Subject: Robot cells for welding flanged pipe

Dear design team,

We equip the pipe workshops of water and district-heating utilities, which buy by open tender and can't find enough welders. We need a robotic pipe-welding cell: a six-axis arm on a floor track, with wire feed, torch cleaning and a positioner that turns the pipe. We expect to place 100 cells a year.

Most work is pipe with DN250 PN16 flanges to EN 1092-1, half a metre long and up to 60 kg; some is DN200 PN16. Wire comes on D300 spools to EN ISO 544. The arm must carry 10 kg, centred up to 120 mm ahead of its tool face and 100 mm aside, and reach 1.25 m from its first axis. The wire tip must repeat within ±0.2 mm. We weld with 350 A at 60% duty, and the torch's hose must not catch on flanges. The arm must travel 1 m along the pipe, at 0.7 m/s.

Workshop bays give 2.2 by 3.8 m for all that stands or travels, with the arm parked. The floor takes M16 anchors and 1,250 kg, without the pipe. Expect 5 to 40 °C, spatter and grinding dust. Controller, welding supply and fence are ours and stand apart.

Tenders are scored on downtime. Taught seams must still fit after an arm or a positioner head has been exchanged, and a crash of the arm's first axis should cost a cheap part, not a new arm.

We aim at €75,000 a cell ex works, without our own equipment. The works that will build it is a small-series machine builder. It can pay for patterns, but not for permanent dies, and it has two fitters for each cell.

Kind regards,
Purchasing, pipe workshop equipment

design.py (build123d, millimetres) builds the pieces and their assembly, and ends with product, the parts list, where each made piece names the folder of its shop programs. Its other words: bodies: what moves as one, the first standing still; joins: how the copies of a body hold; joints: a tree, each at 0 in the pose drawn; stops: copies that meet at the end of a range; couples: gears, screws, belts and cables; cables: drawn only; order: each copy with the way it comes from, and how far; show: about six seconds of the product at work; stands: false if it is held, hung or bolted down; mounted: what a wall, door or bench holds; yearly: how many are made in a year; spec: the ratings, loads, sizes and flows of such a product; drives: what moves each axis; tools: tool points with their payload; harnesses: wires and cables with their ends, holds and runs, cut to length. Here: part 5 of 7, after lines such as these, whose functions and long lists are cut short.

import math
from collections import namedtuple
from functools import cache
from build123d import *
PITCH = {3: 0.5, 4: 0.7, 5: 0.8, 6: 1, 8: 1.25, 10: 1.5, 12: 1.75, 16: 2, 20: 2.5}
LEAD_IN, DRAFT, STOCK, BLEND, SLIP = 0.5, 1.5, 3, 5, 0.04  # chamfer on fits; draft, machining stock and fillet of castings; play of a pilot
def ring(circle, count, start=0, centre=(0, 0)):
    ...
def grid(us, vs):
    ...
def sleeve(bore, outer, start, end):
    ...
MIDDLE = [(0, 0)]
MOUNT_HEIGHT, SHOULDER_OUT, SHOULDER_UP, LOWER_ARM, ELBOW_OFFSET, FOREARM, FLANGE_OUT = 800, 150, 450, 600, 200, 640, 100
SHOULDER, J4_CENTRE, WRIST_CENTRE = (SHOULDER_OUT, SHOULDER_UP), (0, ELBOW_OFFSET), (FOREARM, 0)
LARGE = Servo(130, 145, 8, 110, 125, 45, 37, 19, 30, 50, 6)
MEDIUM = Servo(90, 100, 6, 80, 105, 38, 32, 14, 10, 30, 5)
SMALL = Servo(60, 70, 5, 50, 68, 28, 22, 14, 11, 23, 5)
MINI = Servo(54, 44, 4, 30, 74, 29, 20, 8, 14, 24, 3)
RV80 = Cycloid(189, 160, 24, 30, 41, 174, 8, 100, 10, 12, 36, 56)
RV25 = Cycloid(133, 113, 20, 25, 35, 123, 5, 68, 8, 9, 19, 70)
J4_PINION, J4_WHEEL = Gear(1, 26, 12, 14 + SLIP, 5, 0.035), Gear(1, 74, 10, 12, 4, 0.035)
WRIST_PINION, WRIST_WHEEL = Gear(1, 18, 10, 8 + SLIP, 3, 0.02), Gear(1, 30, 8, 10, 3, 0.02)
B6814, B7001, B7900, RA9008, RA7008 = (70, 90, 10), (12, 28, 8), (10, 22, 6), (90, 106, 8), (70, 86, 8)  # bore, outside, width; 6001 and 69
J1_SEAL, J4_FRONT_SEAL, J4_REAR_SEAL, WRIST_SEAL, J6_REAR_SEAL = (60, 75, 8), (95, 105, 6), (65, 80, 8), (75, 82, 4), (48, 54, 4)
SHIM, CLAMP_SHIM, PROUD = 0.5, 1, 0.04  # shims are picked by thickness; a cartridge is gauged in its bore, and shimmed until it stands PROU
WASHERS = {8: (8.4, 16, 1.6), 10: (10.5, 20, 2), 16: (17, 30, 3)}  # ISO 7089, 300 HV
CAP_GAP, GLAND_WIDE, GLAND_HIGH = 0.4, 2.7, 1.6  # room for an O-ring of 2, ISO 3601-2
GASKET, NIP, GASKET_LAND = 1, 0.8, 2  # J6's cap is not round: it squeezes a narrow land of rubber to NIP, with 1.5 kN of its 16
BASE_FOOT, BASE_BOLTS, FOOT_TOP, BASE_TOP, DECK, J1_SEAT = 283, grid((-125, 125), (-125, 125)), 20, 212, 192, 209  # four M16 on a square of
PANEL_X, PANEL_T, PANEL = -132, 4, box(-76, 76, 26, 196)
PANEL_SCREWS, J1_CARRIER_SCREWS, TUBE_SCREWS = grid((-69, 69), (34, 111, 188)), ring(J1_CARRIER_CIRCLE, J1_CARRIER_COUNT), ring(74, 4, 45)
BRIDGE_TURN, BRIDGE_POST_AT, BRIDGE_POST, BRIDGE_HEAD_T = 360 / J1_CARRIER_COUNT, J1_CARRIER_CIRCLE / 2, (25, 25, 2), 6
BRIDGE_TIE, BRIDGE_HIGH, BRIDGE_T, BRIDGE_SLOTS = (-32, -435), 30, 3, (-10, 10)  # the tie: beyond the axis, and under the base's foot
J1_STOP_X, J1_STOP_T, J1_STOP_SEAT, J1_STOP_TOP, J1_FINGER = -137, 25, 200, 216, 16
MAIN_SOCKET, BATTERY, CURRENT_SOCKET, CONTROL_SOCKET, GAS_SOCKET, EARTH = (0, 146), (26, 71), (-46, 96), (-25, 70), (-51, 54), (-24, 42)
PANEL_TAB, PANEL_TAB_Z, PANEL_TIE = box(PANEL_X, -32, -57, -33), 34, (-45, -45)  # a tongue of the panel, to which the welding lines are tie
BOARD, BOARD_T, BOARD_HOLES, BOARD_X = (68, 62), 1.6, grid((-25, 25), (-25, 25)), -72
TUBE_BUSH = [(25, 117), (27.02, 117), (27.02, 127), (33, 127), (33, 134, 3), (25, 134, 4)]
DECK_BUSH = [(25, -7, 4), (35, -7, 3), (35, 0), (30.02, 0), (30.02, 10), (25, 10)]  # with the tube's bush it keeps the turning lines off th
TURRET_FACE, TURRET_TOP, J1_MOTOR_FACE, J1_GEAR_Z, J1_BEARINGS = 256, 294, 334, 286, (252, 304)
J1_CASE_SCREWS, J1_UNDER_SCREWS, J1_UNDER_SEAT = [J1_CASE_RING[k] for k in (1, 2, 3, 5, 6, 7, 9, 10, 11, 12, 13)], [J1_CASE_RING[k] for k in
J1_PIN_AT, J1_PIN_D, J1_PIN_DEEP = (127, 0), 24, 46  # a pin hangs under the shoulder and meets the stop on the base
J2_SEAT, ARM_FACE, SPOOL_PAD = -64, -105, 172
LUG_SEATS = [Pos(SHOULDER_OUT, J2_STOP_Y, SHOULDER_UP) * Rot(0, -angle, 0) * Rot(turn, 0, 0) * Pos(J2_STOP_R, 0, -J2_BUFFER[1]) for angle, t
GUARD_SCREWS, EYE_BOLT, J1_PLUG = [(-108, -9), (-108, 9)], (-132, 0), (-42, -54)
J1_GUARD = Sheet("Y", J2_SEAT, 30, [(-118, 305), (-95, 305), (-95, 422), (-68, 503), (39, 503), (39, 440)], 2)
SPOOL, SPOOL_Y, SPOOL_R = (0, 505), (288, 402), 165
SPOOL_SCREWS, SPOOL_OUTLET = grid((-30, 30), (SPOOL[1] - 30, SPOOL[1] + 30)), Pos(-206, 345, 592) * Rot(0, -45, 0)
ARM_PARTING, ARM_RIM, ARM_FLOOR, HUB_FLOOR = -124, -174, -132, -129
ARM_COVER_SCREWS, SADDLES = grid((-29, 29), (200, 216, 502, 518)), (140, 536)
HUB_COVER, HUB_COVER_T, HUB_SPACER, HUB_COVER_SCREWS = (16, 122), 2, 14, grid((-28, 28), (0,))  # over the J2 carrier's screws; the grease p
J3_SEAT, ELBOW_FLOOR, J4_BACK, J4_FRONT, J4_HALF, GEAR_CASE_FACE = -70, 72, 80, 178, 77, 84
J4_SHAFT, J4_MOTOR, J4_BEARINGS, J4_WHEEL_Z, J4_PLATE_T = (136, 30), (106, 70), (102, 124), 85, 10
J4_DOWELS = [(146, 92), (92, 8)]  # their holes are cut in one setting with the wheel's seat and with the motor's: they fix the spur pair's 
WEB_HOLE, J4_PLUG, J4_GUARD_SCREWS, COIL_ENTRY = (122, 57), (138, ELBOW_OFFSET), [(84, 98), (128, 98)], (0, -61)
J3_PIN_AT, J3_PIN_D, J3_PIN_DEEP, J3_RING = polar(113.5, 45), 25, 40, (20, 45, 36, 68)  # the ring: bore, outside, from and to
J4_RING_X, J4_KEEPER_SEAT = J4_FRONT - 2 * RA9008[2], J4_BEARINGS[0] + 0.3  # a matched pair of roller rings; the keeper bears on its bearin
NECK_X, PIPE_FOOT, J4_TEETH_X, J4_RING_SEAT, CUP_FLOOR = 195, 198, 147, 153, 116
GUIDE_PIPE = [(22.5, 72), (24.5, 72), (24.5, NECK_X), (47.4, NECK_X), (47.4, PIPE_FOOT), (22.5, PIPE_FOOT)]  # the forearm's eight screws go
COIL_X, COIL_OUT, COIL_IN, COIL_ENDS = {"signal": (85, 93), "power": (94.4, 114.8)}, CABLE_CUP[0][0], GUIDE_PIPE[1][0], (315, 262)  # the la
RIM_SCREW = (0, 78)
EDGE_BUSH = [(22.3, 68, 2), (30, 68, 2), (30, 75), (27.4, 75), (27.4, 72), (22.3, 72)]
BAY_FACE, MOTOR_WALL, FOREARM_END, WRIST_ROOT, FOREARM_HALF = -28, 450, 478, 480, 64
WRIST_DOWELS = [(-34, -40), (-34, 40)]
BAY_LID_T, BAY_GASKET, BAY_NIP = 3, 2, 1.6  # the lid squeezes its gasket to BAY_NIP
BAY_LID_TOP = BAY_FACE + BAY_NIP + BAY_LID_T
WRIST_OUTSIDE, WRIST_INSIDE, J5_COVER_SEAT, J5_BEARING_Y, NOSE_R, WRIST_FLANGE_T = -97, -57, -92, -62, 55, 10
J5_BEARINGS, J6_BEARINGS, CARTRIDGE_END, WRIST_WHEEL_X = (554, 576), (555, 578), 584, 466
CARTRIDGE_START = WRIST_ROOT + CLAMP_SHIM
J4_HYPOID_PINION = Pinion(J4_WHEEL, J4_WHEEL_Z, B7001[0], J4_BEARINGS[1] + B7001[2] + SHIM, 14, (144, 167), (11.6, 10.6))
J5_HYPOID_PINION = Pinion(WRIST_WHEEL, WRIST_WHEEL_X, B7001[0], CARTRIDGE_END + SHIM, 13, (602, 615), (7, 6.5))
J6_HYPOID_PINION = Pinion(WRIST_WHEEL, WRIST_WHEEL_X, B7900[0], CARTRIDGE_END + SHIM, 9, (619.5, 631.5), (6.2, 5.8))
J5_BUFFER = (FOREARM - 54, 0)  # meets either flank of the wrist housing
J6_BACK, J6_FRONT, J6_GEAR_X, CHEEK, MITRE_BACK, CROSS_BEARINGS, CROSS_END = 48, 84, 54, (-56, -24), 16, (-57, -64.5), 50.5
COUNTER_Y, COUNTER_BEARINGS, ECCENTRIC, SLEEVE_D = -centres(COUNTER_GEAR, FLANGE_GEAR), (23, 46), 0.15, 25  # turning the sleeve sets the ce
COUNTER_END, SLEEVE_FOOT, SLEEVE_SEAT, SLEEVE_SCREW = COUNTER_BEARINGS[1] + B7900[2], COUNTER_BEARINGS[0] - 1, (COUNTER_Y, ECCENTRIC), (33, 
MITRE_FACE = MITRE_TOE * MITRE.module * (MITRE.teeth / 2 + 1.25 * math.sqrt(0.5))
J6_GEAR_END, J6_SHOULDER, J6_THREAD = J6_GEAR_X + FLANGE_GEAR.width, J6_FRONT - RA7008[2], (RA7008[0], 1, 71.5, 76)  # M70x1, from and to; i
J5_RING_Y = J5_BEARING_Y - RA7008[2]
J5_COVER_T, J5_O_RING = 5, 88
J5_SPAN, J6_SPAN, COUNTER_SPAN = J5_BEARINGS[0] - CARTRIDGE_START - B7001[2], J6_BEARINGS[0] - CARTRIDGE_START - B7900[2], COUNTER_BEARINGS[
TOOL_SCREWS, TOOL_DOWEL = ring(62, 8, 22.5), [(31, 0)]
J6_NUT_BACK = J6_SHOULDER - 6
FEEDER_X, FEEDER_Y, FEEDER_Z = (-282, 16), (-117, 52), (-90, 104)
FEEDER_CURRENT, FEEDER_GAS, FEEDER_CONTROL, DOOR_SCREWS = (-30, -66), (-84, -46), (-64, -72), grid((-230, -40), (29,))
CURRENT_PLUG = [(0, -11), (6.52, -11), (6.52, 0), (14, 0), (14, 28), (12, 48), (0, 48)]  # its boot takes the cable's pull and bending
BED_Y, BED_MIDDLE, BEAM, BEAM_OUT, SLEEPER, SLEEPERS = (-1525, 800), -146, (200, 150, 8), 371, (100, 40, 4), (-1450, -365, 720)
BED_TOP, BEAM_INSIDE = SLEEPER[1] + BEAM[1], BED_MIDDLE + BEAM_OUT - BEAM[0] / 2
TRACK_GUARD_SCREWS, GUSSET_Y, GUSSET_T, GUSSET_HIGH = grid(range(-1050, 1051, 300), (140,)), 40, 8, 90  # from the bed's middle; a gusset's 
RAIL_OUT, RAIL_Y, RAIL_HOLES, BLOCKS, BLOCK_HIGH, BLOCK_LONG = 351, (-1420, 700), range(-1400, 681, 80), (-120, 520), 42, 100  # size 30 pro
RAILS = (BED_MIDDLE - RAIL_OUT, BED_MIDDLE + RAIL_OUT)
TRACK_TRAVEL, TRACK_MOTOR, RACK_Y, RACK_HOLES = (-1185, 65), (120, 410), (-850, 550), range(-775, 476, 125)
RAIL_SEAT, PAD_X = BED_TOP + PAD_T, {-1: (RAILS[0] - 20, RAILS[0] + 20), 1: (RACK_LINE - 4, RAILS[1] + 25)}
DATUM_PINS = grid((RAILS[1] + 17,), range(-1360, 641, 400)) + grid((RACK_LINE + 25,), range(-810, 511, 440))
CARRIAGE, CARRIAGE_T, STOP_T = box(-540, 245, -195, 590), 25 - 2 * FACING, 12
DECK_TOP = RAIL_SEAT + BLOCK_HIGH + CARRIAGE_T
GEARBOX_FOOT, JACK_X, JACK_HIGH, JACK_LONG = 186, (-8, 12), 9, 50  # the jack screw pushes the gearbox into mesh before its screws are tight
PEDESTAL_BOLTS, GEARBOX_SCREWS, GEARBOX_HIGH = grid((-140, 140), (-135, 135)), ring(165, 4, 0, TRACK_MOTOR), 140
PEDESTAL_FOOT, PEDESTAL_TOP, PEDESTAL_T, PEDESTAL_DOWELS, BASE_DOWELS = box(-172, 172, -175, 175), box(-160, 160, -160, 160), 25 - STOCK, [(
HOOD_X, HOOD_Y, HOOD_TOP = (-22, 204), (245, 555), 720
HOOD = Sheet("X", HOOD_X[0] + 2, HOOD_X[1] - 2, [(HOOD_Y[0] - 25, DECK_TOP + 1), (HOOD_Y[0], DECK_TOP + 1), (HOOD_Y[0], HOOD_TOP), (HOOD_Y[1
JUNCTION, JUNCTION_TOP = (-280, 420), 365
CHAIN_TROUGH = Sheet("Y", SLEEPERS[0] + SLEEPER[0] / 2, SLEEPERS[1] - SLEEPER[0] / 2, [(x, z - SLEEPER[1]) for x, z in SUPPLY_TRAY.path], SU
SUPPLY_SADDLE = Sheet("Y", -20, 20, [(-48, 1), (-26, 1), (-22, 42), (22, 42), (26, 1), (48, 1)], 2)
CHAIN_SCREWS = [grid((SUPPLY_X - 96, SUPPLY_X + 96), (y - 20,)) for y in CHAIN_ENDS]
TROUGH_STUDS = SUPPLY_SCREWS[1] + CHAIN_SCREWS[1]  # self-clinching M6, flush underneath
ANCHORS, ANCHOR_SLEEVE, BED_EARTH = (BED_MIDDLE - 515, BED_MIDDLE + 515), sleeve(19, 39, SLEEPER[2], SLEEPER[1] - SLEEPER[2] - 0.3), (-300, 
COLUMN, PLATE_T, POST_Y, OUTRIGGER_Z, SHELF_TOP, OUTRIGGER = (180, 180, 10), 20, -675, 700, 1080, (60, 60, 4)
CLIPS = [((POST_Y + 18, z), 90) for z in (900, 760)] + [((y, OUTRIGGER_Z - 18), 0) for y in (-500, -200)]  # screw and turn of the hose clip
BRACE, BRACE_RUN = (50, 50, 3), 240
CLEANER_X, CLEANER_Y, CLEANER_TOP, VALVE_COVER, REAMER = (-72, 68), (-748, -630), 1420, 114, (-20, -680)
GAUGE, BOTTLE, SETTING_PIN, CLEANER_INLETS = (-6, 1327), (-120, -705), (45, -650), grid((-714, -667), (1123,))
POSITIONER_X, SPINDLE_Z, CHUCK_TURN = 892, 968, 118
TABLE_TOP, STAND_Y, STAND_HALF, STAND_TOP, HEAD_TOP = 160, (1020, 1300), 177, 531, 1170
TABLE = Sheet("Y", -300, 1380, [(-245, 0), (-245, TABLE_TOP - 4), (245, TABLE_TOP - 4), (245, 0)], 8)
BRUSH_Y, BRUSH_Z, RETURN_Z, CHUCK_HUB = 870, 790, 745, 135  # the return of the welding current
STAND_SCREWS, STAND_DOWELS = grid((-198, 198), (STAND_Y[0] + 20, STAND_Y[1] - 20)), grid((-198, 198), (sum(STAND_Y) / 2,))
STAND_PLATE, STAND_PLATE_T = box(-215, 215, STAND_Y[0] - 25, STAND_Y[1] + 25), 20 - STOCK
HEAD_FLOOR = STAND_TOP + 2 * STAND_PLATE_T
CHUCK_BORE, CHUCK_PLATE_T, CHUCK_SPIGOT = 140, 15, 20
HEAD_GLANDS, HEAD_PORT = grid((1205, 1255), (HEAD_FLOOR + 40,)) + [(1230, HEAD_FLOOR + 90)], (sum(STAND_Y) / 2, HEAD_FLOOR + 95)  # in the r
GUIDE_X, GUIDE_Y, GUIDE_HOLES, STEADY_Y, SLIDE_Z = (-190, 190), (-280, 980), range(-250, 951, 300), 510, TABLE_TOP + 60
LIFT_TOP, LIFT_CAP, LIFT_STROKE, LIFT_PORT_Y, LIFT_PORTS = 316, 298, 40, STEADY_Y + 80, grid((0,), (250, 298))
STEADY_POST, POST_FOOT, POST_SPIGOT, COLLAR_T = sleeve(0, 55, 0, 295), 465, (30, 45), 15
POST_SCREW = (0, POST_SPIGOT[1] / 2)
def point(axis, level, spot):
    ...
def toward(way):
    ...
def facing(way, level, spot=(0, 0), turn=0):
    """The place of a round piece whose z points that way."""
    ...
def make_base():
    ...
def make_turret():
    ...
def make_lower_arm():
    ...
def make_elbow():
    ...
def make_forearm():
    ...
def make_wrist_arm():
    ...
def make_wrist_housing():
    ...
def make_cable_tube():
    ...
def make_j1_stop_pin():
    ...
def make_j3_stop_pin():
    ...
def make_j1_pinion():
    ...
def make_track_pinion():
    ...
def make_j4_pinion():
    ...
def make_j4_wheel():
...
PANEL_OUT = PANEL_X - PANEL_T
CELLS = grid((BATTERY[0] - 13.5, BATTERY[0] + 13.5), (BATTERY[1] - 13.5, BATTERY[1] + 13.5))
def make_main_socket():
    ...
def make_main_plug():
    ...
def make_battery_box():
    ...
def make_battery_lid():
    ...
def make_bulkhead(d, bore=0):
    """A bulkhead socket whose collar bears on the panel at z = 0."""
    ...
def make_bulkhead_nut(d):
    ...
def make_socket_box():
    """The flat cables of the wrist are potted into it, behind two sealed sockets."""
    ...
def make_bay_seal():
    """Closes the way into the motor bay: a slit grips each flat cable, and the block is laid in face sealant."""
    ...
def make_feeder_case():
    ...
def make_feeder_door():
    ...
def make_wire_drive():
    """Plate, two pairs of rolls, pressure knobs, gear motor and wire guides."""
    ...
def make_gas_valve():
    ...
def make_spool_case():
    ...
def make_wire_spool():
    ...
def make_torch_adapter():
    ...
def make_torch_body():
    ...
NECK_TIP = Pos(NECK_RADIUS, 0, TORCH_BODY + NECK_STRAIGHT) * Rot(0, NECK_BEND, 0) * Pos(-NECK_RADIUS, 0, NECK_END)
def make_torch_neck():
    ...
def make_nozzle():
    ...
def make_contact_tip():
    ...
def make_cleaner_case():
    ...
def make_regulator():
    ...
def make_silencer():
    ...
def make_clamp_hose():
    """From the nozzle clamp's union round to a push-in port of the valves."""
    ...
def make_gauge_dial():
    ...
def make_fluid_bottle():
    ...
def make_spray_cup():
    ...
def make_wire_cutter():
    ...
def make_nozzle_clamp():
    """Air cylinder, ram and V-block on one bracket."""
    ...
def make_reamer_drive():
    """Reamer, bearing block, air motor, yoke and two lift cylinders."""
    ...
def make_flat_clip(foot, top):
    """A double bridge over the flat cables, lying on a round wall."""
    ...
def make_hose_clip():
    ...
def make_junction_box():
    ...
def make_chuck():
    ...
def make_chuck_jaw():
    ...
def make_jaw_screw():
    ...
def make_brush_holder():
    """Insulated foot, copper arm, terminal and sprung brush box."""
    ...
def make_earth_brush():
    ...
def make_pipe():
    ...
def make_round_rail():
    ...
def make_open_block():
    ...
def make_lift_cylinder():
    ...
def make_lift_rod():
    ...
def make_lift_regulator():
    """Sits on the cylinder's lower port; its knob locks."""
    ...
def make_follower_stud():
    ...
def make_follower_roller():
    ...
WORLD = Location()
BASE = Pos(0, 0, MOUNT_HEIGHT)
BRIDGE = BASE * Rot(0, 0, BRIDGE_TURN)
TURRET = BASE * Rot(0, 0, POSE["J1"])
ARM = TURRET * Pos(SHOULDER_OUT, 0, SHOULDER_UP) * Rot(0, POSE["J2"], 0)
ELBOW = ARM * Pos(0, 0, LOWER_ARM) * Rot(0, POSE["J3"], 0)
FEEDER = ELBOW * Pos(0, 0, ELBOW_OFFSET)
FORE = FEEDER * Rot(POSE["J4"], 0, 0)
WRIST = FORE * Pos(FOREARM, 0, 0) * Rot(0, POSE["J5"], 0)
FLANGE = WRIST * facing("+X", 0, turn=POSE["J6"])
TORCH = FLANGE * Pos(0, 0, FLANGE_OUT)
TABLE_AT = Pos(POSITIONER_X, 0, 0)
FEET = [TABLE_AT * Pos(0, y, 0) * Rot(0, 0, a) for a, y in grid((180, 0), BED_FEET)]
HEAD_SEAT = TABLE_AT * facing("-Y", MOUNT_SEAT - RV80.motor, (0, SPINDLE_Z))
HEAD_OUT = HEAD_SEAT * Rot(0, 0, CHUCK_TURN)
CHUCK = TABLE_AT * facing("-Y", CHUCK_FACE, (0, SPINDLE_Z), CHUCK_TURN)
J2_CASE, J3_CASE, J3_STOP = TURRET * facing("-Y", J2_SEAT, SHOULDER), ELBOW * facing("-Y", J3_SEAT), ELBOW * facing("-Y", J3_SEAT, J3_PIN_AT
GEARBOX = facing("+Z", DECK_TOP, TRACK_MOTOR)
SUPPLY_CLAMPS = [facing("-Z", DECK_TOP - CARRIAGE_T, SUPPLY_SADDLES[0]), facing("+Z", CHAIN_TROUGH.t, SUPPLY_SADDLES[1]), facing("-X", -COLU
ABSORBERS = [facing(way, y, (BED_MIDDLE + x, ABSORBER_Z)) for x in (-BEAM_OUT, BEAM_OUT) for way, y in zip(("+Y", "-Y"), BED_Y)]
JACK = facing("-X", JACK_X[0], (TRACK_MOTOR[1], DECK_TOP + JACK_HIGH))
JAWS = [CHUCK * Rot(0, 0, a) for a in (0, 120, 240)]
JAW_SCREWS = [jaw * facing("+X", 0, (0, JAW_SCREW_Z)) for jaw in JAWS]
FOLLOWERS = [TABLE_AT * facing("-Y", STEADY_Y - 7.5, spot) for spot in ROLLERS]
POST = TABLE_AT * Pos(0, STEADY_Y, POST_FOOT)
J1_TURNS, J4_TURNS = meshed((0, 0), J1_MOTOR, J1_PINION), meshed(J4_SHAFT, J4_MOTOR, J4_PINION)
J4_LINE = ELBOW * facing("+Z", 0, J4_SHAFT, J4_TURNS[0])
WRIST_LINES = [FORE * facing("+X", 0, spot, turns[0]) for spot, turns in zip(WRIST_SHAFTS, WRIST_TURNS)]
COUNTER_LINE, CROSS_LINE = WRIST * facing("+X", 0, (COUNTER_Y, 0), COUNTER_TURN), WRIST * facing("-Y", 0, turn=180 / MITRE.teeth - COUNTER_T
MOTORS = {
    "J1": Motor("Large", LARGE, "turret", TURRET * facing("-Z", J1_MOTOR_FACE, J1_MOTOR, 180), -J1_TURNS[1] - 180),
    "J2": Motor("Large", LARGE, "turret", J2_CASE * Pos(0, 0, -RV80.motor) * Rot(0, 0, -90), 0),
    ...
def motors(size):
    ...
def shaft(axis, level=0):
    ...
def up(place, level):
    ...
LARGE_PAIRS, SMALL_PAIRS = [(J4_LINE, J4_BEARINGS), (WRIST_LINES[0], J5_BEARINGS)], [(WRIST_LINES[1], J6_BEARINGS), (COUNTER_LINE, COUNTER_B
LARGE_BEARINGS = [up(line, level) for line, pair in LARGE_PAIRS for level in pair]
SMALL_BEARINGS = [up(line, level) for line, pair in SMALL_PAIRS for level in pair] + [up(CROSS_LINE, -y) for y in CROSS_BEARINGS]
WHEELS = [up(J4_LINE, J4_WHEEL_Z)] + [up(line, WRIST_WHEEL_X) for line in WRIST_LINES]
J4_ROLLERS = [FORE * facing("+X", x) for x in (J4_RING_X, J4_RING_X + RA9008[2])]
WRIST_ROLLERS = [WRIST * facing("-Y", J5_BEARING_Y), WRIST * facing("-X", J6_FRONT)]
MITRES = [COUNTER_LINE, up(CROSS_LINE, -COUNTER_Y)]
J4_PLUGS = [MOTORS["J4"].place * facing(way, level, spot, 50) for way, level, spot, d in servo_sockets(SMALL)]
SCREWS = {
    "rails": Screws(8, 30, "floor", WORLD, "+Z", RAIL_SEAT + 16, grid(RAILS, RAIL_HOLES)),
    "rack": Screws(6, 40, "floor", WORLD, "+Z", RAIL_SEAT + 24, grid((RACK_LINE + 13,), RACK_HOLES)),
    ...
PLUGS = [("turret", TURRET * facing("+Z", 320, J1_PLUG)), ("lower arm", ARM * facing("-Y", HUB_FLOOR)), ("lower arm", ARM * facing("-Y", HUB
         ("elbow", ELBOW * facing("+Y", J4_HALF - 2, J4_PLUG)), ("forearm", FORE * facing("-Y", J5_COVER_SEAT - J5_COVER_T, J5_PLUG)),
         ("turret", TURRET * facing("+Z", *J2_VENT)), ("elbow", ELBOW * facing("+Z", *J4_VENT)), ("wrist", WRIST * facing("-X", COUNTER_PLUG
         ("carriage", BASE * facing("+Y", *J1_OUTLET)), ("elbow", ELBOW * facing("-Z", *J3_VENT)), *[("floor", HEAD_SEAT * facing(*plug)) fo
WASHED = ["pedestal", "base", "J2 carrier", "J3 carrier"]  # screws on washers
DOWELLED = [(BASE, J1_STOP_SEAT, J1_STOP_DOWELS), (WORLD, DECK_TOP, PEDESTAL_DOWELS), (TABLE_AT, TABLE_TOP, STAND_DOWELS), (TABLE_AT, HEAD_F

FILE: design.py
def copies(piece, places):
    return [place * piece for place in places]


def screws(d, length):
    return copies(make_screw(d, length), [s.frame * facing(s.way, s.level, spot) for s in SCREWS.values() if s[:2] == (d, length) for spot in s.spots])


def washers(d):
    bore, outer, t = WASHERS[d]
    return copies(revolved(sleeve(bore, outer, 0, t)), [up(s.frame * facing(s.way, s.level, spot), -t) for s in map(SCREWS.get, WASHED) if s.d == d for spot in s.spots])


def motor_parts(make, size):
    return copies(make(MOTORS[motors(size)[0]].servo), [shaft(axis) if make is make_rotor else MOTORS[axis].place for axis in motors(size)])


if __name__ == "__main__":
    assembly = Compound(children=[
        *copies(make_sleeper(), [Pos(0, y, 0) for y in SLEEPERS]),  # Sleeper
        *copies(make_anchor_sleeve(), [Pos(x, y, 0) for y, x in grid(SLEEPERS, ANCHORS)]),  # Anchor sleeve
        WORLD * make_left_beam(),  # Left beam-1
        WORLD * make_right_beam(),  # Right beam-1
        Pos(0, 0, BED_TOP) * make_left_pad(),  # Left pad-1
        Pos(0, 0, BED_TOP) * make_right_pad(),  # Right pad-1
        *copies(make_dowel(6, 14), [Pos(*spot, BED_TOP) for spot in DATUM_PINS]),  # Datum pin
        *copies(make_track_guard(), [Pos(BED_MIDDLE, sum(BED_Y) / 2, 0) * Rot(0, 0, a) for a in (180, 0)]),  # Track guard
        *copies(make_anchor_gusset(), [Pos(BED_MIDDLE, y, 0) * Rot(0, 0, a) * facing("-Y", GUSSET_Y) for y, a in grid(SLEEPERS, (180, 0))]),  # Anchor gusset
        *copies(make_end_stop(), [facing("-Y", y, (BED_MIDDLE + x, 0)) for x, y in grid((-BEAM_OUT, BEAM_OUT), (BED_Y[0], BED_Y[1] + STOP_T))]),  # End stop
        *copies(make_absorber_body(), ABSORBERS),  # Absorber body
        *copies(make_absorber_plunger(), ABSORBERS),  # Absorber plunger
        *copies(make_nut(33, 41, 6.5), [up(place, z) for place in ABSORBERS for z in (0, -STOP_T - 6.5)]),  # Absorber nut
        *copies(make_rail(), [Pos(x, 0, RAIL_SEAT) for x in RAILS]),  # Rail
        *copies(make_rail_block(), [Pos(x, y, RAIL_SEAT) for x, y in grid(RAILS, BLOCKS)]),  # Rail block
        Pos(0, 0, RAIL_SEAT) * make_rack(),  # Rack-1
        Pos(0, 0, DECK_TOP - CARRIAGE_T) * make_carriage(),  # Carriage-1
        WORLD * make_pinion_guard(),  # Pinion guard-1
        WORLD * make_supply_tray(),  # Supply tray-1
        WORLD * make_chain_trough(),  # Chain trough-1
        *copies(revolved(sleeve(0, 6, 0, 16)), [Pos(*spot, 0) for spot in TROUGH_STUDS]),  # Trough stud
        *copies(make_nut(6, 10, 5.2), [Pos(*spot, CHAIN_TROUGH.t + t) for spot, t in zip(TROUGH_STUDS, 2 * [SUPPLY_SADDLE.t] + 2 * [3])]),  # Trough nut
        *copies(make_supply_saddle(), SUPPLY_CLAMPS),  # Supply saddle
        WORLD * make_energy_chain(),  # Energy chain-1
        *copies(make_chain_foot(), [facing("+Z", CHAIN_TROUGH.t, spot, turn) for spot, turn in zip(CHAIN_SCREWS[1], (180, 0))]),  # Chain foot
        Pos(0, 0, DECK_TOP - CARRIAGE_T) * make_window_trim(),  # Window trim-1
        Pos(0, 0, DECK_TOP) * make_jack_block(),  # Jack block-1
        JACK * make_nut(8, 13, 6.8),  # Jack nut-1
        up(JACK, JACK_X[0] - TRACK_MOTOR[0] + GEARBOX_FOOT / 2 + JACK_LONG) * make_set_screw(8, JACK_LONG),  # Jack screw-1
        GEARBOX * make_gearbox_case(),  # Gearbox case-1
        GEARBOX * Rot(0, 0, -90) * make_gearbox_input(),  # Gearbox input-1
        GEARBOX * make_gearbox_output(),  # Gearbox output-1
        facing("+Z", RAIL_SEAT + 2, TRACK_MOTOR) * make_track_pinion(),  # Track pinion-1
        WORLD * make_motor_hood(),  # Motor hood-1
        WORLD * make_hood_back(),  # Hood back-1
        *copies(make_hood_side(), [facing("+X", x) for x in (HOOD_X[0], HOOD.end)]),  # Hood side
        WORLD * make_junction_stand(),  # Junction stand-1
        Pos(0, 0, JUNCTION_TOP) * make_junction_box(),  # Junction box-1
        Pos(0, 0, DECK_TOP) * make_pedestal_foot(),  # Pedestal foot-1
        WORLD * make_column(),  # Column-1
        facing("+X", COLUMN[0] / 2) * make_name_plate(),  # Name plate-1
        Pos(0, 0, MOUNT_HEIGHT - PEDESTAL_T) * make_pedestal_top(),  # Pedestal top-1
        *copies(make_dowel(8, 24), [BASE * Pos(*spot, -12) for spot in BASE_DOWELS]),  # Base dowel
        facing("-Y", -COLUMN[1] / 2) * make_outrigger_plate(),  # Outrigger plate-1
        WORLD * make_outrigger_arm(),  # Outrigger arm-1
        WORLD * make_outrigger_post(),  # Outrigger post-1
        facing("+X", 0, (OUTRIGGER_TUBE[1] + BRACE_RUN / 2, OUTRIGGER_Z + (OUTRIGGER[1] + BRACE_RUN) / 2), -45) * make_outrigger_brace(),  # Outrigger brace-1
        Pos(0, 0, SHELF_TOP - 8) * make_cleaner_shelf(),  # Cleaner shelf-1
        *copies(make_hose_clip(), [facing("+X", OUTRIGGER[0] / 2, *clip) for clip in CLIPS]),  # Hose clip
        WORLD * make_cleaner_case(),  # Cleaner case-1
        WORLD * make_regulator(),  # Regulator-1
        WORLD * make_silencer(),  # Silencer-1
        WORLD * make_clamp_hose(),  # Clamp hose-1
        facing("-Y", -818, GAUGE) * make_gauge_dial(),  # Gauge dial-1
        WORLD * make_fluid_bottle(),  # Fluid bottle-1
        WORLD * make_spray_cup(),  # Spray cup-1
        WORLD * make_wire_cutter(),  # Wire cutter-1
        WORLD * make_nozzle_clamp(),  # Nozzle clamp-1
        WORLD * make_reamer_drive(),  # Reamer drive-1
        Pos(*SETTING_PIN, CLEANER_TOP) * revolved([(0, -8), (4, -8), (4, 0), (8.5, 0), (8.5, 32), (0, 32)]),  # Setting pin-1
        *copies(revolved([(3, -8), (6, -8), (6, 0), (9, 0), (9, 24), (3, 24)]), [facing("+X", CLEANER_X[1], spot) for spot in CLEANER_INLETS]),  # Cleaner inlet
        BASE * make_base(),  # Base-1
        BASE * facing("+X", PANEL_OUT) * make_connector_panel(),  # Connector panel-1
        up(BASE, PANEL_TAB_Z) * make_panel_tab(),  # Panel tab-1
        BASE * facing("+X", PANEL_X, EARTH) * make_nut(6, 10, 5.2),  # Earth nut-1
        BASE * make_main_socket(),  # Main socket-1
        BASE * make_main_plug(),  # Main plug-1
        BASE * make_battery_box(),  # Battery box-1
        BASE * facing("+X", PANEL_OUT - 10) * make_battery_lid(),  # Battery lid-1
        *copies(revolved([(0, 0), (13, 0), (13, 48.5), (3.5, 48.5), (3.5, 50), (0, 50)]), [BASE * facing("+X", PANEL_OUT - 7, spot) for spot in CELLS]),  # Cell
        BASE * facing("+X", BOARD_X, BATTERY) * make_encoder_board(),  # Encoder board-1
        BASE * facing("+X", PANEL_OUT, CURRENT_SOCKET) * make_bulkhead(20),  # Current socket-1
        BASE * facing("+X", PANEL_OUT, CONTROL_SOCKET) * make_bulkhead(17),  # Control socket-1
        BASE * facing("+X", PANEL_OUT, GAS_SOCKET) * make_bulkhead(10, 6),  # Gas socket-1
        BASE * facing("+X", PANEL_X, CURRENT_SOCKET) * make_bulkhead_nut(20),  # Current nut-1
        BASE * facing("+X", PANEL_X, CONTROL_SOCKET) * make_bulkhead_nut(17),  # Control nut-1
        BASE * facing("+X", PANEL_X, GAS_SOCKET) * make_bulkhead_nut(10),  # Gas nut-1
        up(BASE, J1_SEAT) * make_cable_tube(),  # Cable tube-1
        up(BASE, J1_SEAT) * revolved(TUBE_BUSH),  # Tube bush-1
        up(BASE, DECK) * revolved(DECK_BUSH),  # Deck bush-1
        BASE * facing("+X", J1_STOP_X) * make_j1_stop(),  # J1 stop-1
        *copies(make_dowel(10, 28), [frame * Pos(*spot, level - 14) for frame, level, spots in DOWELLED for spot in spots]),  # Large dowel
        BASE * make_j1_carrier(),  # J1 carrier-1
        TURRET * make_j1_case(),  # J1 case-1
        TURRET * Rot(0, 0, J1_TURNS[0]) * make_centre_gear(),  # Centre gear-1
        *copies(make_bearing_ring(B6814, False, groove=True), [up(BASE, z) for z in J1_BEARINGS]),  # Bearing 6814 inner
        *copies(make_bearing_ring(B6814, True, groove=True), [up(BASE, z) for z in J1_BEARINGS]),  # Bearing 6814 outer
        TURRET * facing("-Z", 324) * make_seal(J1_SEAL),  # J1 seal-1
        TURRET * make_turret(),  # Turret-1
        shaft("J1", LARGE.shoulder) * make_j1_pinion(),  # J1 pinion-1
        shaft("J1", LARGE.reach) * revolved(sleeve(6.6, 22, 0, 2)),  # Pinion washer-1
        TURRET * make_j1_guard(),  # J1 guard-1
        TURRET * facing("-Y", J1_GUARD.start) * make_j1_guard_side(),  # J1 guard side-1
        TURRET * facing("+Z", 304, EYE_BOLT, 90) * make_eye_bolt(),  # Eye bolt-1

        TURRET * facing("-Z", TURRET_FACE, J1_PIN_AT) * make_j1_stop_pin(),  # J1 stop pin-1
        *copies(make_j2_buffer(), [TURRET * seat for seat in LUG_SEATS]),  # J2 buffer
        J3_STOP * make_j3_stop_pin(),  # J3 stop pin-1
        J3_STOP * revolved(sleeve(*J3_RING)),  # J3 buffer-1
        up(J3_STOP, J3_RING[3]) * revolved(sleeve(9, 28, 0, 3)),  # Buffer washer-1
        FORE * facing("+Y", WRIST_INSIDE, J5_BUFFER) * revolved([(0, -8), (3, -8), (3, 0), (12, 0), (12, 2), (7.5, 8), (0, 8)]),  # J5 buffer-1
        *copies(make_tie_bridge(), [TURRET * Pos(-44, -118, 276), ELBOW * Pos(WEB_HOLE[0], J3_SEAT, 90) * Rot(0, 180, 0)]),  # Tie bridge
        up(BRIDGE, DECK - BRIDGE_HEAD_T) * make_bridge_head(),  # Bridge head-1
        BRIDGE * make_bridge_post(),  # Bridge post-1
        BRIDGE * facing("-Y", BRIDGE_T / 2) * make_base_bridge(),  # Base bridge-1
        TURRET * make_spool_bracket(),  # Spool bracket-1
        TURRET * make_spool_case(),  # Spool case-1
        TURRET * facing("+Y", 0, SPOOL) * make_wire_spool(),  # Wire spool-1
        TURRET * SPOOL_OUTLET * revolved([(2, -10), (6, -10), (6, 0), (14, 0), (14, 6), (9, 6), (9, 24), (2, 24)]),  # Conduit coupling-1
        *copies(make_cycloid_case(RV80), [J2_CASE, HEAD_SEAT]),  # Large case
        *copies(make_cycloid_carrier(RV80), [ARM * facing("-Y", J2_SEAT), HEAD_OUT]),  # Large carrier
        *copies(make_input_gear(RV80, LARGE), [shaft(axis, RV80.motor) for axis in ("J2", "positioner")]),  # Large input gear
        ARM * make_lower_arm(),  # Lower arm-1
        ARM * facing("-Y", ARM_RIM) * make_arm_cover(),  # Arm cover-1
        *copies(revolved(sleeve(6.4, 10, 0, HUB_SPACER)), [ARM * facing("-Y", HUB_FLOOR, spot) for spot in HUB_COVER_SCREWS]),  # Hub spacer
        ARM * facing("-Y", HUB_FLOOR - HUB_SPACER) * make_hub_cover(),  # Hub cover-1
        *copies(make_cable_saddle(), [ARM * Pos(0, ARM_RIM - 2, z) for z in SADDLES]),  # Cable saddle
        J3_CASE * make_cycloid_case(RV25),  # J3 case-1
        ARM * facing("-Y", J3_SEAT, (0, LOWER_ARM)) * make_cycloid_carrier(RV25),  # J3 carrier-1
        shaft("J3", RV25.motor) * make_input_gear(RV25, MEDIUM),  # J3 input gear-1
        ELBOW * make_elbow(),  # Elbow-1
        J4_LINE * make_hypoid_pinion(J4_HYPOID_PINION),  # J4 hypoid pinion-1
        *copies(make_large_mesh_shim(), [up(line, pair[1] + B7001[2]) for line, pair in LARGE_PAIRS]),  # Large mesh shim
        *copies(make_bearing_ring(B7001, False), LARGE_BEARINGS),  # Bearing 7001 inner
        *copies(make_bearing_ring(B7001, True), LARGE_BEARINGS),  # Bearing 7001 outer
        *copies(make_j4_spacer(), [up(line, pair[0] + B7001[2]) for line, pair in LARGE_PAIRS]),  # J4 spacer
        *copies(make_j4_inner_spacer(), [up(line, pair[0] + B7001[2]) for line, pair in LARGE_PAIRS]),  # J4 inner spacer
        *copies(make_j4_shim(), [up(WHEELS[0], J4_WHEEL.width), up(WHEELS[1], WRIST_WHEEL.width)]),  # J4 shim
        up(ELBOW, J4_BEARINGS[0] - 2) * make_j4_keeper(),  # J4 keeper-1
        up(J4_LINE, J4_WHEEL_Z) * make_key(J4_WHEEL),  # J4 key-1
        up(J4_LINE, J4_WHEEL_Z) * make_j4_wheel(),  # J4 wheel-1
        *copies(revolved(sleeve(8.4, 24, -2, 0)), WHEELS),  # Shaft washer
        *copies(make_nut(8, 13, 4), [up(wheel, -6) for wheel in WHEELS]),  # Shaft nut
        shaft("J4", SMALL.shoulder) * make_j4_pinion(),  # J4 pinion-1
        up(ELBOW, GEAR_CASE_FACE - J4_PLATE_T) * make_j4_motor_plate(),  # J4 motor plate-1
        *copies(make_dowel(5, 16), [ELBOW * Pos(*spot, GEAR_CASE_FACE - 7) for spot in J4_DOWELS]),  # J4 dowel
        ELBOW * make_j4_guard(),  # J4 guard-1
        ELBOW * make_j4_guard_front(),  # J4 guard front-1
        *copies(make_bearing_ring(RA9008, False, True), J4_ROLLERS),  # J4 bearing inner
        *copies(make_bearing_ring(RA9008, True, True), J4_ROLLERS),  # J4 bearing outer
        FORE * facing("-X", J4_RING_X) * make_j4_ring_shim(),  # J4 ring shim-1
        FEEDER * facing("+X", J4_FRONT) * make_j4_cap(),  # J4 cap-1
        FEEDER * facing("+X", J4_FRONT - GLAND_HIGH / 2) * make_o_ring(RA9008[1]),  # J4 O ring-1
        FEEDER * facing("-X", J4_FRONT + 10) * make_seal(J4_FRONT_SEAL),  # J4 front seal-1
        FORE * facing("+X", 0) * make_j4_spindle(),  # J4 spindle-1
        FORE * facing("+X", 0) * make_j4_ring_gear(),  # J4 ring gear-1
        FEEDER * facing("+X", 0) * make_cable_cup(),  # Cable cup-1
        FEEDER * facing("+X", CUP_FLOOR) * make_seal(J4_REAR_SEAL),  # J4 rear seal-1
        FORE * facing("+X", 0) * make_guide_pipe(),  # Guide pipe-1
        FEEDER * facing("+X", 0, turn=COIL_ENDS[0]) * make_flat_clip(COIL_OUT, COIL_OUT - 3),  # Cup clip-1
        FORE * facing("+X", 0, turn=COIL_ENDS[1]) * make_flat_clip(COIL_IN, COIL_IN + 3),  # Pipe clip-1
        FORE * facing("+X", 0) * make_pipe_rim(),  # Pipe rim-1
        FORE * facing("+X", 0) * facing("+X", GUIDE_PIPE[1][0] + 3, RIM_SCREW) * make_set_screw(3, 3),  # Rim screw-1
        FORE * facing("+X", 0) * revolved(EDGE_BUSH),  # Edge bush-1
        FEEDER * facing("+X", J4_BACK - 3) * make_j4_lid(),  # J4 lid-1
        FEEDER * make_socket_box(),  # Socket box-1
        ELBOW * make_feeder_tray(),  # Feeder tray-1
        FEEDER * make_feeder_case(),  # Feeder case-1
        FEEDER * make_feeder_door(),  # Feeder door-1
        FEEDER * make_wire_drive(),  # Wire drive-1
        FEEDER * make_gas_valve(),  # Gas valve-1
        FEEDER * facing("-X", FEEDER_X[0] - 12, FEEDER_CURRENT) * revolved(CURRENT_PLUG),  # Current plug-1
        FORE * make_forearm(),  # Forearm-1
        FORE * make_bay_seal(),  # Bay seal-1
        FORE * facing("-Y", BAY_FACE + BAY_NIP) * make_bay_gasket(),  # Bay gasket-1
        FORE * facing("-Y", BAY_LID_TOP) * make_bay_lid(),  # Bay lid-1
        FORE * make_conduit_cover(),  # Conduit cover-1
        *copies(make_wrist_pinion(), [shaft(axis, MINI.shoulder) for axis in motors("Wrist")]),  # Wrist pinion
        FORE * facing("+X", FOREARM_END) * make_wrist_plate(),  # Wrist plate-1
        FORE * make_wrist_arm(),  # Wrist arm-1
        *copies(make_dowel(4, 12), [FORE * facing("+X", FOREARM_END - 5, spot) for spot in WRIST_DOWELS] + [TORCH * Pos(*TOOL_DOWEL[0], -7)]),  # Dowel
        WRIST_LINES[0] * make_hypoid_pinion(J5_HYPOID_PINION),  # J5 hypoid pinion-1
        WRIST_LINES[1] * make_hypoid_pinion(J6_HYPOID_PINION),  # J6 hypoid pinion-1
        *copies(make_small_mesh_shim(), [up(WRIST_LINES[1], CARTRIDGE_END), up(CROSS_LINE, B7900[2] - CROSS_BEARINGS[1])]),  # Small mesh shim
        up(WRIST_LINES[0], CARTRIDGE_START) * make_bearing_ring(B7001, False),  # Bearing 6001 inner-1
        up(WRIST_LINES[0], CARTRIDGE_START) * make_bearing_ring(B7001, True),  # Bearing 6001 outer-1
        up(WRIST_LINES[1], CARTRIDGE_START) * make_bearing_ring(B7900, False),  # Bearing 6900 inner-1
        up(WRIST_LINES[1], CARTRIDGE_START) * make_bearing_ring(B7900, True),  # Bearing 6900 outer-1
        up(WRIST_LINES[0], WRIST_ROOT) * revolved(sleeve(20, B7001[1] - 0.1, 0, CLAMP_SHIM)),  # J5 clamp shim-1
        up(WRIST_LINES[1], WRIST_ROOT) * revolved(sleeve(16, B7900[1] - 0.1, 0, CLAMP_SHIM)),  # J6 clamp shim-1
        *copies(make_bearing_ring(B7900, False), SMALL_BEARINGS),  # Bearing 7900 inner
        *copies(make_bearing_ring(B7900, True), SMALL_BEARINGS),  # Bearing 7900 outer
        up(WRIST_LINES[0], CARTRIDGE_START + B7001[2]) * make_j5_spacer(),  # J5 spacer-1
        up(WRIST_LINES[0], CARTRIDGE_START + B7001[2]) * make_j5_inner_spacer(),  # J5 inner spacer-1
        up(WRIST_LINES[1], CARTRIDGE_START + B7900[2]) * make_wrist_spacer(),  # Wrist spacer-1
        *copies(make_wrist_inner_spacer(), [up(WRIST_LINES[1], CARTRIDGE_START + B7900[2] + x) for x in (0, J6_SPAN / 2)]),  # Wrist inner spacer
        *copies(make_wrist_shim(), [up(WHEELS[2], WRIST_WHEEL.width), up(COUNTER_LINE, MITRE_BACK)]),  # Wrist shim
        *copies(make_key(WRIST_WHEEL), [up(line, WRIST_WHEEL_X) for line in WRIST_LINES]),  # Wrist key
        *copies(make_wrist_wheel(), [up(line, WRIST_WHEEL_X) for line in WRIST_LINES]),  # Wrist wheel
        *copies(make_bearing_ring(RA7008, False, True), WRIST_ROLLERS),  # Wrist bearing inner
        *copies(make_bearing_ring(RA7008, True, True), WRIST_ROLLERS),  # Wrist bearing outer
        *copies(make_seal(WRIST_SEAL), [WRIST * facing("-Y", WRIST_INSIDE - 0.5), WRIST * facing("-X", J6_FRONT + 5)]),  # Wrist seal
        FORE * facing("-Y", J5_BEARING_Y - RA7008[2], WRIST_CENTRE) * make_j5_sleeve(),  # J5 sleeve-1
        FORE * facing("-Y", J5_COVER_SEAT) * make_j5_cover(),  # J5 cover-1
        FORE * facing("-Y", J5_COVER_SEAT + CAP_GAP - GLAND_HIGH / 2, WRIST_CENTRE) * make_o_ring(J5_O_RING),  # J5 O ring-1
        WRIST * make_wrist_housing(),  # Wrist housing-1
        WRIST * facing("+Y", J5_BEARING_Y) * make_seal_ring(),  # Seal ring-1
        WRIST * facing("-Y", J5_RING_Y) * make_j5_ring_shim(),  # J5 ring shim-1
        WRIST * facing("-Y", 0) * make_j5_ring_gear(),  # J5 ring gear-1
        CROSS_LINE * make_j6_ring_gear(),  # J6 ring gear-1
        up(CROSS_LINE, B7900[2] - CROSS_BEARINGS[0]) * make_cross_spacer(),  # Cross spacer-1
        *copies(make_mitre_gear(), MITRES),  # Mitre gear
        COUNTER_LINE * make_countershaft(),  # Countershaft-1
        *copies(make_counter_spacer(), [up(line, pair[0] + B7900[2]) for line, pair in SMALL_PAIRS]),  # Counter spacer
        *copies(make_counter_inner_spacer(), [up(line, pair[0] + B7900[2]) for line, pair in SMALL_PAIRS]),  # Counter inner spacer
        WRIST * facing("+X", 0, (COUNTER_Y, 0)) * make_counter_sleeve(),  # Counter sleeve-1
        WRIST * facing("+X", COUNTER_END) * make_counter_keeper(),  # Counter keeper-1
        *copies(revolved(sleeve(4.3, 12, -1, 0)), [up(place, MITRE_FACE) for place in MITRES]),  # Mitre washer
        WRIST * facing("+Y", COUNTER_Y + SLEEVE_D / 2 + 4, SLEEVE_SCREW) * make_set_screw(4, 4),  # Set screw-1
        WRIST * facing("-Y", CHEEK[1] - 0.5) * make_sealing_cap(40, 5),  # Sealing cap-1
        WRIST * facing("+X", J6_BACK) * make_seal(J6_REAR_SEAL),  # J6 rear seal-1
        FLANGE * make_tool_flange(),  # Tool flange-1
        FLANGE * make_j6_nut(),  # J6 nut-1
        WRIST * facing("+X", J6_FRONT) * make_j6_cap(),  # J6 cap-1
        WRIST * facing("+X", J6_FRONT - NIP) * make_j6_gasket(),  # J6 gasket-1
        TORCH * make_torch_adapter(),  # Torch adapter-1
        TORCH * make_torch_body(),  # Torch body-1
        TORCH * make_torch_neck(),  # Torch neck-1
        TORCH * NECK_TIP * make_nozzle(),  # Nozzle-1
        TORCH * NECK_TIP * make_contact_tip(),  # Contact tip-1
        TABLE_AT * make_positioner_bed(),  # Positioner bed-1
        *copies(make_bed_foot(), FEET),  # Bed foot
        *copies(make_foot_gusset(), [foot * facing("-Y", GUSSET_Y) for foot in FEET]),  # Foot gusset
        *copies(make_nut(12, 18, 10.8), [TABLE_AT * facing("-Z", TABLE_TOP - TABLE.t, spot) for spot in STAND_SCREWS]),  # Stand nut
        up(TABLE_AT, TABLE_TOP) * make_foot_plate(),  # Foot plate-1
        up(TABLE_AT, HEAD_FLOOR - STAND_PLATE_T) * make_head_foot(),  # Head foot-1
        *copies(make_stand_face(), [TABLE_AT * facing("-Y", y) for y in (STAND_Y[0] + 8, STAND_Y[1])]),  # Stand face
        *copies(make_stand_side(), [TABLE_AT * facing("+X", x) for x in (-STAND_HALF, STAND_HALF - 8)]),  # Stand side
        up(TABLE_AT, STAND_TOP) * make_stand_top(),  # Stand top-1
        TABLE_AT * facing("-Y", STAND_Y[0] + PLATE_T) * make_head_front(),  # Head front-1
        TABLE_AT * facing("-Y", STAND_Y[0], (0, SPINDLE_Z)) * make_mount_ring(),  # Mount ring-1
        TABLE_AT * facing("-Y", STAND_Y[1]) * make_head_back(),  # Head back-1
        TABLE_AT * facing("+X", -STAND_HALF) * make_head_side(),  # Head side-1
        TABLE_AT * facing("+X", STAND_HALF - 8) * make_head_gland_side(),  # Head gland side-1
        *copies(revolved([(0, -10), (10.3, -10), (10.3, 0), (14, 0), (14, 6), (12, 6), (12, 26, 5), (0, 26)]), [TABLE_AT * facing("+X", STAND_HALF, spot) for spot in HEAD_GLANDS]),  # Head gland
        up(TABLE_AT, HEAD_TOP - 8) * make_head_top(),  # Head top-1
        TABLE_AT * facing("-Y", STAND_Y[1] + 2) * make_head_lid(),  # Head lid-1
        HEAD_SEAT * make_reducer_mount(),  # Reducer mount-1
        up(HEAD_OUT, RV80.front) * make_chuck_plate(),  # Chuck plate-1
        up(HEAD_OUT, RV80.front) * facing("-Z", CHUCK_SPIGOT - 1) * make_sealing_cap(47, 7),  # Spindle cap-1
        CHUCK * make_chuck(),  # Chuck-1
        *copies(make_chuck_jaw(), JAWS),  # Chuck jaw
        *copies(make_jaw_screw(), JAW_SCREWS),  # Jaw screw
        TABLE_AT * make_brush_holder(),  # Brush holder-1
        TABLE_AT * facing("+Y", STAND_Y[0], (0, RETURN_Z)) * revolved([(8.5, -2), (15, -2), (15, 0), (12.1, 0), (12.1, PLATE_T), (8.5, PLATE_T)]),  # Return grommet-1
        TABLE_AT * make_earth_brush(),  # Earth brush-1
        CHUCK * make_pipe(),  # Pipe-1
        *copies(make_round_rail(), [TABLE_AT * Pos(x, 0, TABLE_TOP) for x in GUIDE_X]),  # Round rail
        *copies(make_open_block(), [TABLE_AT * Pos(x, 0, TABLE_TOP) for x in GUIDE_X]),  # Open block
        up(TABLE_AT, SLIDE_Z) * make_steady_slide(),  # Steady slide-1
        TABLE_AT * make_steady_lock(),  # Steady lock-1
        TABLE_AT * make_lift_cylinder(),  # Lift cylinder-1
        TABLE_AT * make_lift_rod(),  # Lift rod-1
        TABLE_AT * make_lift_regulator(),  # Lift regulator-1
        POST * facing("-Z", -COLLAR_T) * make_nut(20, 30, 10),  # Post nut-1
        POST * make_setting_sleeve(),  # Setting sleeve-1
        POST * facing("+Y", POST_SPIGOT[0] / 2 - SLIP + 12, POST_SCREW) * make_set_screw(8, 12),  # Post screw-1
        up(TABLE_AT, LIFT_TOP) * make_lift_plate(),  # Lift plate-1
        POST * make_steady_post(),  # Steady post-1
        TABLE_AT * facing("-Y", STEADY_Y + 7.5) * make_cradle(),  # Cradle-1
        *copies(make_follower_stud(), FOLLOWERS),  # Cam follower
        *copies(make_follower_roller(), FOLLOWERS),  # Follower roller
        *motor_parts(make_stator, "Large"),  # Large stator
        *motor_parts(make_rotor, "Large"),  # Large rotor
        *motor_parts(make_brake, "Large"),  # Large brake
        *motor_parts(make_encoder, "Large"),  # Large encoder
        *motor_parts(make_stator, "Medium"),  # Medium stator
        *motor_parts(make_rotor, "Medium"),  # Medium rotor
        *motor_parts(make_brake, "Medium"),  # Medium brake
        *motor_parts(make_encoder, "Medium"),  # Medium encoder
        *motor_parts(make_stator, "Small"),  # Small stator
        *motor_parts(make_rotor, "Small"),  # Small rotor
        *motor_parts(make_brake, "Small"),  # Small brake
        *motor_parts(make_encoder, "Small"),  # Small encoder
        J4_PLUGS[0] * make_angled_plug(servo_sockets(SMALL)[0][-1]),  # J4 power plug-1
        J4_PLUGS[1] * make_angled_plug(servo_sockets(SMALL)[1][-1]),  # J4 signal plug-1
        *motor_parts(make_stator, "Wrist"),  # Wrist stator
        *motor_parts(make_rotor, "Wrist"),  # Wrist rotor
        *motor_parts(make_brake, "Wrist"),  # Wrist brake
        *motor_parts(make_encoder, "Wrist"),  # Wrist encoder
        *copies(make_o_ring(LARGE.spigot + 2), [shaft(axis, -0.8) for axis in ("J1", "J2", "positioner")]),  # Large O ring
        shaft("J3", -0.8) * make_o_ring(MEDIUM.spigot + 2),  # Medium O ring-1
        shaft("J4", -0.8) * make_o_ring(SMALL.spigot + 2),  # Small O ring-1
        *copies(make_o_ring(MINI.spigot + 2), [shaft(axis, -0.8) for axis in motors("Wrist")]),  # Wrist O ring
        *copies(make_screw(10, 6, (14, 3, 5)), [place for body, place in PLUGS]),  # Grease plug
        *washers(8),  # Washer M8
        *washers(10),  # Washer M10
        *washers(16),  # Washer M16
        *screws(3, 8),  # Screw M3x8
        *screws(3, 10),  # Screw M3x10
        *screws(3, 12),  # Screw M3x12
        *screws(4, 8),  # Screw M4x8
        *screws(4, 10),  # Screw M4x10
        *screws(4, 12),  # Screw M4x12
        *screws(4, 16),  # Screw M4x16
        *screws(4, 20),  # Screw M4x20
        *screws(5, 8),  # Screw M5x8
        *screws(5, 10),  # Screw M5x10
        *screws(5, 12),  # Screw M5x12
        *screws(5, 16),  # Screw M5x16
        *screws(5, 30),  # Screw M5x30
        *screws(5, 55),  # Screw M5x55
        *screws(6, 10),  # Screw M6x10
        *screws(6, 12),  # Screw M6x12
        *screws(6, 16),  # Screw M6x16
        *screws(6, 20),  # Screw M6x20
        *screws(6, 25),  # Screw M6x25
        *screws(6, 40),  # Screw M6x40
        *screws(6, 50),  # Screw M6x50
        *screws(6, 80),  # Screw M6x80
        *screws(8, 16),  # Screw M8x16
        *screws(8, 20),  # Screw M8x20
        *screws(8, 25),  # Screw M8x25
        *screws(8, 30),  # Screw M8x30
        *screws(8, 35),  # Screw M8x35
        *screws(8, 40),  # Screw M8x40
        *screws(8, 55),  # Screw M8x55
        *screws(10, 25),  # Screw M10x25

        *screws(10, 30),  # Screw M10x30
        *screws(10, 35),  # Screw M10x35
        *screws(10, 45),  # Screw M10x45
        *screws(12, 35),  # Screw M12x35
        *screws(12, 40),  # Screw M12x40
        *screws(16, 45),  # Screw M16x45
    ])


# ================================================================ the product
YELLOW, ORANGE, BLUE_GREY, GREY, BLACK = "#e6c11c paint", "#eaa912 paint", "#56739b paint", "#4a4a4c paint", "black paint"
STEEL, SHEET_STEEL, CAST_ALU, ALU, GEAR_STEEL, TOUGH, FREE = ("mild steel S235", "steel DC01", "aluminium A356", "aluminium 6061-T6", "case-hardening steel 16MnCr5",
                                                             "alloy steel 42CrMo4", "free-cutting steel 11SMnPb30")
MADE = [
    ("cast iron", GREY, ["Base"]),
    (CAST_ALU, YELLOW, ["Turret", "Lower arm", "Elbow", "Forearm", "Wrist arm", "Wrist housing"]),
    (ALU, YELLOW, ["J4 cap", "J4 motor plate", "J5 cover"]),
    (ALU, "aluminium", ["Cable cup", "J5 sleeve", "Guide pipe", "Pipe rim", "J5 spacer", "Wrist spacer"]),
    (GEAR_STEEL, "steel", ["J1 pinion", "J4 pinion", "J4 wheel", "Wrist pinion", "Wrist wheel", "Track pinion"]),
    (TOUGH, "steel", ["Countershaft", "Cable tube", "Seal ring", "Counter sleeve", "J6 nut"]),
    (TOUGH, "blackened steel", ["J4 spindle", "Tool flange", "J1 stop pin", "J3 stop pin"]),
    ("structural steel S355", "blackened steel", ["J1 stop"]),
    (FREE, "steel", ["J4 spacer", "J4 inner spacer", "J4 shim", "Wrist inner spacer", "Wrist shim", "Counter spacer", "Counter inner spacer", "J5 inner spacer"]),
    (SHEET_STEEL, "steel", ["J4 ring shim", "J5 ring shim", "Large mesh shim", "Small mesh shim", "Cross spacer", "Counter keeper"]),
    ("aluminium 5052-H32", "aluminium", ["Name plate"]),
    (STEEL, "blackened steel", ["J6 cap", "Wrist plate", "J4 keeper", "Jack block", "Chuck plate", "Setting sleeve"]),
    (SHEET_STEEL, YELLOW, ["J1 guard", "J1 guard side", "Arm cover", "Hub cover", "Tie bridge", "J4 guard", "J4 guard front"]),
    ("aluminium 5052-H32", YELLOW, ["Conduit cover", "Bay lid"]),
    (SHEET_STEEL, BLACK, ["Base bridge", "Cable saddle", "Supply saddle", "J4 lid"]),
    (STEEL, GREY, ["Connector panel", "Panel tab", "Steady post", "Cradle"]),
    ("structural steel S355", GREY, ["Feeder tray"]),
    (STEEL, BLACK, ["Spool bracket", "Steady slide", "Steady lock", "Lift plate", "Bridge head", "Bridge post"]),
    (STEEL, BLUE_GREY, ["Sleeper", "Anchor sleeve", "Anchor gusset", "Left beam", "Right beam", "Left pad", "Right pad", "Track guard", "Supply tray", "Chain trough", "End stop", "Pedestal foot", "Column", "Pedestal top", "Outrigger plate", "Outrigger arm", "Outrigger post",
                        "Outrigger brace", "Cleaner shelf", "Positioner bed", "Bed foot", "Foot gusset", "Foot plate", "Stand face", "Stand side", "Stand top"]),
    (STEEL, ORANGE, ["Carriage", "Pinion guard", "Motor hood", "Hood back", "Hood side", "Junction stand", "Head foot", "Head front", "Mount ring", "Head back", "Head side", "Head gland side", "Head top", "Head lid", "Reducer mount"]),
    ("rubber NBR", "black rubber", ["Bay gasket", "J6 gasket"]),
    ("FR4", "green plastic", ["Encoder board"]),
]


def at(frame, *spot):
    return list((frame * Pos(*spot or (0, 0, 0))).position)


def along(frame, way):
    return list((frame * Pos(toward(way) if isinstance(way, str) else Vector(way).normalized())).position - frame.position)


def tapped(way, level, spots, d, depth, male=False, pitch=None, frame=WORLD):
    return [{"male": male, "d": d, "pitch": pitch or PITCH[d], "from": at(frame, *point(way, level, s)), "to": at(frame, *point(way, level, s) - toward(way) * depth)} for s in spots]


def unit(name, *parts):
    """The pieces of one bought unit: name, finish, grams and threads of each."""
    return {piece: {"bought": name, "finish": finish, "grams": grams, **({"threads": sum(threads, [])} if threads else {})} for piece, finish, grams, *threads in parts}


def servo_unit(size, s, rating, grams):
    shaft_end = [tapped("+Z", s.reach, MIDDLE, 6, 20)] * (s.square > 60)
    face = [tapped("+Z", 0, ring(s.circle, 4, 45), s.screw, 12)] * (s is MINI)
    plugs = [(f"J4 {kind} plug", "black plastic", 7) for kind in ("power", "signal")] * (s is SMALL)
    return unit(f"AC servo motor 200 V {rating}, with 24 V brake and absolute encoder" + ", and its two sealed plugs" * (s is SMALL), (f"{size} stator", BLACK, 0.55 * grams, *face), (f"{size} rotor", "steel", 0.22 * grams, *shaft_end),
                (f"{size} brake", BLACK, 0.19 * grams), (f"{size} encoder", "#c8202a plastic", 0.04 * grams), *plugs)


def cycloid_unit(name, c, kind, grams):
    out = tapped("+Z", c.front, ring(c.out_circle, c.out_count), c.out_screw, 20)
    return unit(f"cycloidal reducer {kind}", (f"{name} case", YELLOW, 0.38 * grams), (f"{name} carrier", "steel", 0.6 * grams, out), (f"{name} input gear", "steel", 0.02 * grams))


def seal(name, size):
    return {name: {"bought": "radial shaft seal {}x{}x{}".format(*size), "material": "rubber FKM", "finish": "black rubber"}}


THREADED = {name: {"threads": tapped("-Z", start, MIDDLE, J6_THREAD[0], end - start, male, J6_THREAD[1])}
            for name, start, end, male in (("Tool flange", *J6_THREAD[2:], True), ("J6 nut", J6_NUT_BACK, J6_SHOULDER, False))}
THREADED["Setting sleeve"] = {"threads": tapped("-Z", -COLLAR_T, MIDDLE, 20, COLLAR_T + POST_SPIGOT[1])}
BOUGHT = {
    **servo_unit("Large", LARGE, "2.5 kW 8 Nm", 8600), **servo_unit("Medium", MEDIUM, "1 kW 3 Nm", 4300), **servo_unit("Small", SMALL, "400 W 1.27 Nm", 1500), **servo_unit("Wrist", MINI, "200 W 0.64 Nm", 1150),
    **cycloid_unit("Large", RV80, "RV-80N, ratio 129", 9300), **cycloid_unit("J3", RV25, "RV-25N, ratio 126", 3800),
    **unit("hollow cycloidal reducer RV-50C with centre gear", ("J1 case", BLACK, 6500, tapped("+Z", TURRET_FACE, J1_CASE_SCREWS, 8, 20)),
           ("J1 carrier", "steel", 8100, tapped("-Z", J1_SEAT, J1_CARRIER_SCREWS, 10, 22)), ("Centre gear", "steel", 2300)),
    **unit("hypoid reducer set 52:2, lapped pair", ("J4 ring gear", "steel", 700), ("J4 hypoid pinion", "steel", 100, tapped("-Z", J4_WHEEL_Z - 7, MIDDLE, 8, 7.5, True))),
    **unit("hypoid reducer set 45:1, lapped pair", ("J5 ring gear", "steel", 150), ("J5 hypoid pinion", "steel", 140, tapped("-Z", WRIST_WHEEL_X - 7, MIDDLE, 8, 7.5, True))),
    **unit("hypoid reducer set 40:5, lapped pair", ("J6 ring gear", "steel", 85, tapped("-Z", CROSS_END, MIDDLE, 4, 11)), ("J6 hypoid pinion", "steel", 110, tapped("-Z", WRIST_WHEEL_X - 7, MIDDLE, 8, 7.5, True))),
    **unit("mitre gear module 1.25, 20 teeth, face 6, case-hardened and lapped, D bore 10", ("Mitre gear", "steel", 14)),
    **unit("planetary gearbox size 120, ratio 10", ("Gearbox case", "aluminium", 5200, tapped("+Z", GEARBOX_HIGH, ring(LARGE.circle, 4, 45), 8, 18)), ("Gearbox input", "steel", 250), ("Gearbox output", "steel", 2600)),
    **unit("ball bearing 6814, 70x90x10", ("Bearing 6814 inner", "steel", 50), ("Bearing 6814 outer", "steel", 85)),
    **unit("crossed roller bearing RA9008, 90x106x8, of a matched pair", ("J4 bearing inner", "steel", 55), ("J4 bearing outer", "steel", 65)),
    **unit("crossed roller bearing RA7008, 70x86x8", ("Wrist bearing inner", "steel", 45), ("Wrist bearing outer", "steel", 55)),
    **unit("angular contact ball bearing 7001, 12x28x8", ("Bearing 7001 inner", "steel", 8), ("Bearing 7001 outer", "steel", 13)),
    **unit("angular contact ball bearing 7900, 10x22x6", ("Bearing 7900 inner", "steel", 3), ("Bearing 7900 outer", "steel", 6)),
    **unit("ball bearing 6001, 12x28x8", ("Bearing 6001 inner", "steel", 8), ("Bearing 6001 outer", "steel", 13)),
    **unit("ball bearing 6900, 10x22x6", ("Bearing 6900 inner", "steel", 3), ("Bearing 6900 outer", "steel", 6)),
    **seal("J1 seal", J1_SEAL), **seal("J4 front seal", J4_FRONT_SEAL), **seal("J4 rear seal", J4_REAR_SEAL), **seal("Wrist seal", WRIST_SEAL), **seal("J6 rear seal", J6_REAR_SEAL),
    **{piece: {"bought": kind, "material": "rubber NBR", "finish": "black rubber"} for piece, kind in (
        ("Return grommet", "cable grommet 17 for a 24 hole"), ("Edge bush", "edge grommet for a 45 bore"), ("Sealing cap", "bore sealing cap 40x5"), ("Spindle cap", "bore sealing cap 47x7"),
        ("Window trim", "edge trim for 25 mm plate"), ("Bay seal", "slit seal for two flat cables, 42x37x10"), ("Head gland", "closed cable sleeve for an M20 hole"))},
    **unit("nylon cable bush for a 54 bore", ("Tube bush", "black plastic", 14)), **unit("nylon cable bush for a 60 bore", ("Deck bush", "black plastic", 23)),
    "Large O ring": {"bought": "ORING 112x2"}, "Medium O ring": {"bought": "ORING 82x2"}, "Small O ring": {"bought": "ORING 52x2"}, "Wrist O ring": {"bought": "ORING 32x2"},
    "J4 O ring": {"bought": f"ORING {RA9008[1]}x2"}, "J5 O ring": {"bought": f"ORING {J5_O_RING}x2"},
    "Trough stud": {"bought": "STUD M6x16"}, "Trough nut": {"bought": "ISO4032 M6"}, "Earth nut": {"bought": "ISO4032 M6"}, "Stand nut": {"bought": "ISO4032 M12"},
    "Shaft nut": {"bought": "ISO4035 M8"}, "Dowel": {"bought": "ISO2338 4x12"}, "J4 dowel": {"bought": "ISO2338 5x16"}, "Base dowel": {"bought": "ISO2338 8x24"}, "Large dowel": {"bought": "ISO2338 10x28"},
    "Set screw": {"bought": "ISO4026 M4x4"}, "Rim screw": {"bought": "ISO4026 M3x3"}, "Post screw": {"bought": "ISO4026 M8x12"},
    "Datum pin": {"bought": "ISO2338 6x14"}, "Jack screw": {"bought": f"ISO4026 M8x{JACK_LONG}"}, "Jack nut": {"bought": "ISO4032 M8"}, "Post nut": {"bought": "ISO4035 M20"}, **{f"Washer M{d}": {"bought": f"ISO7089 M{d}"} for d in WASHERS},
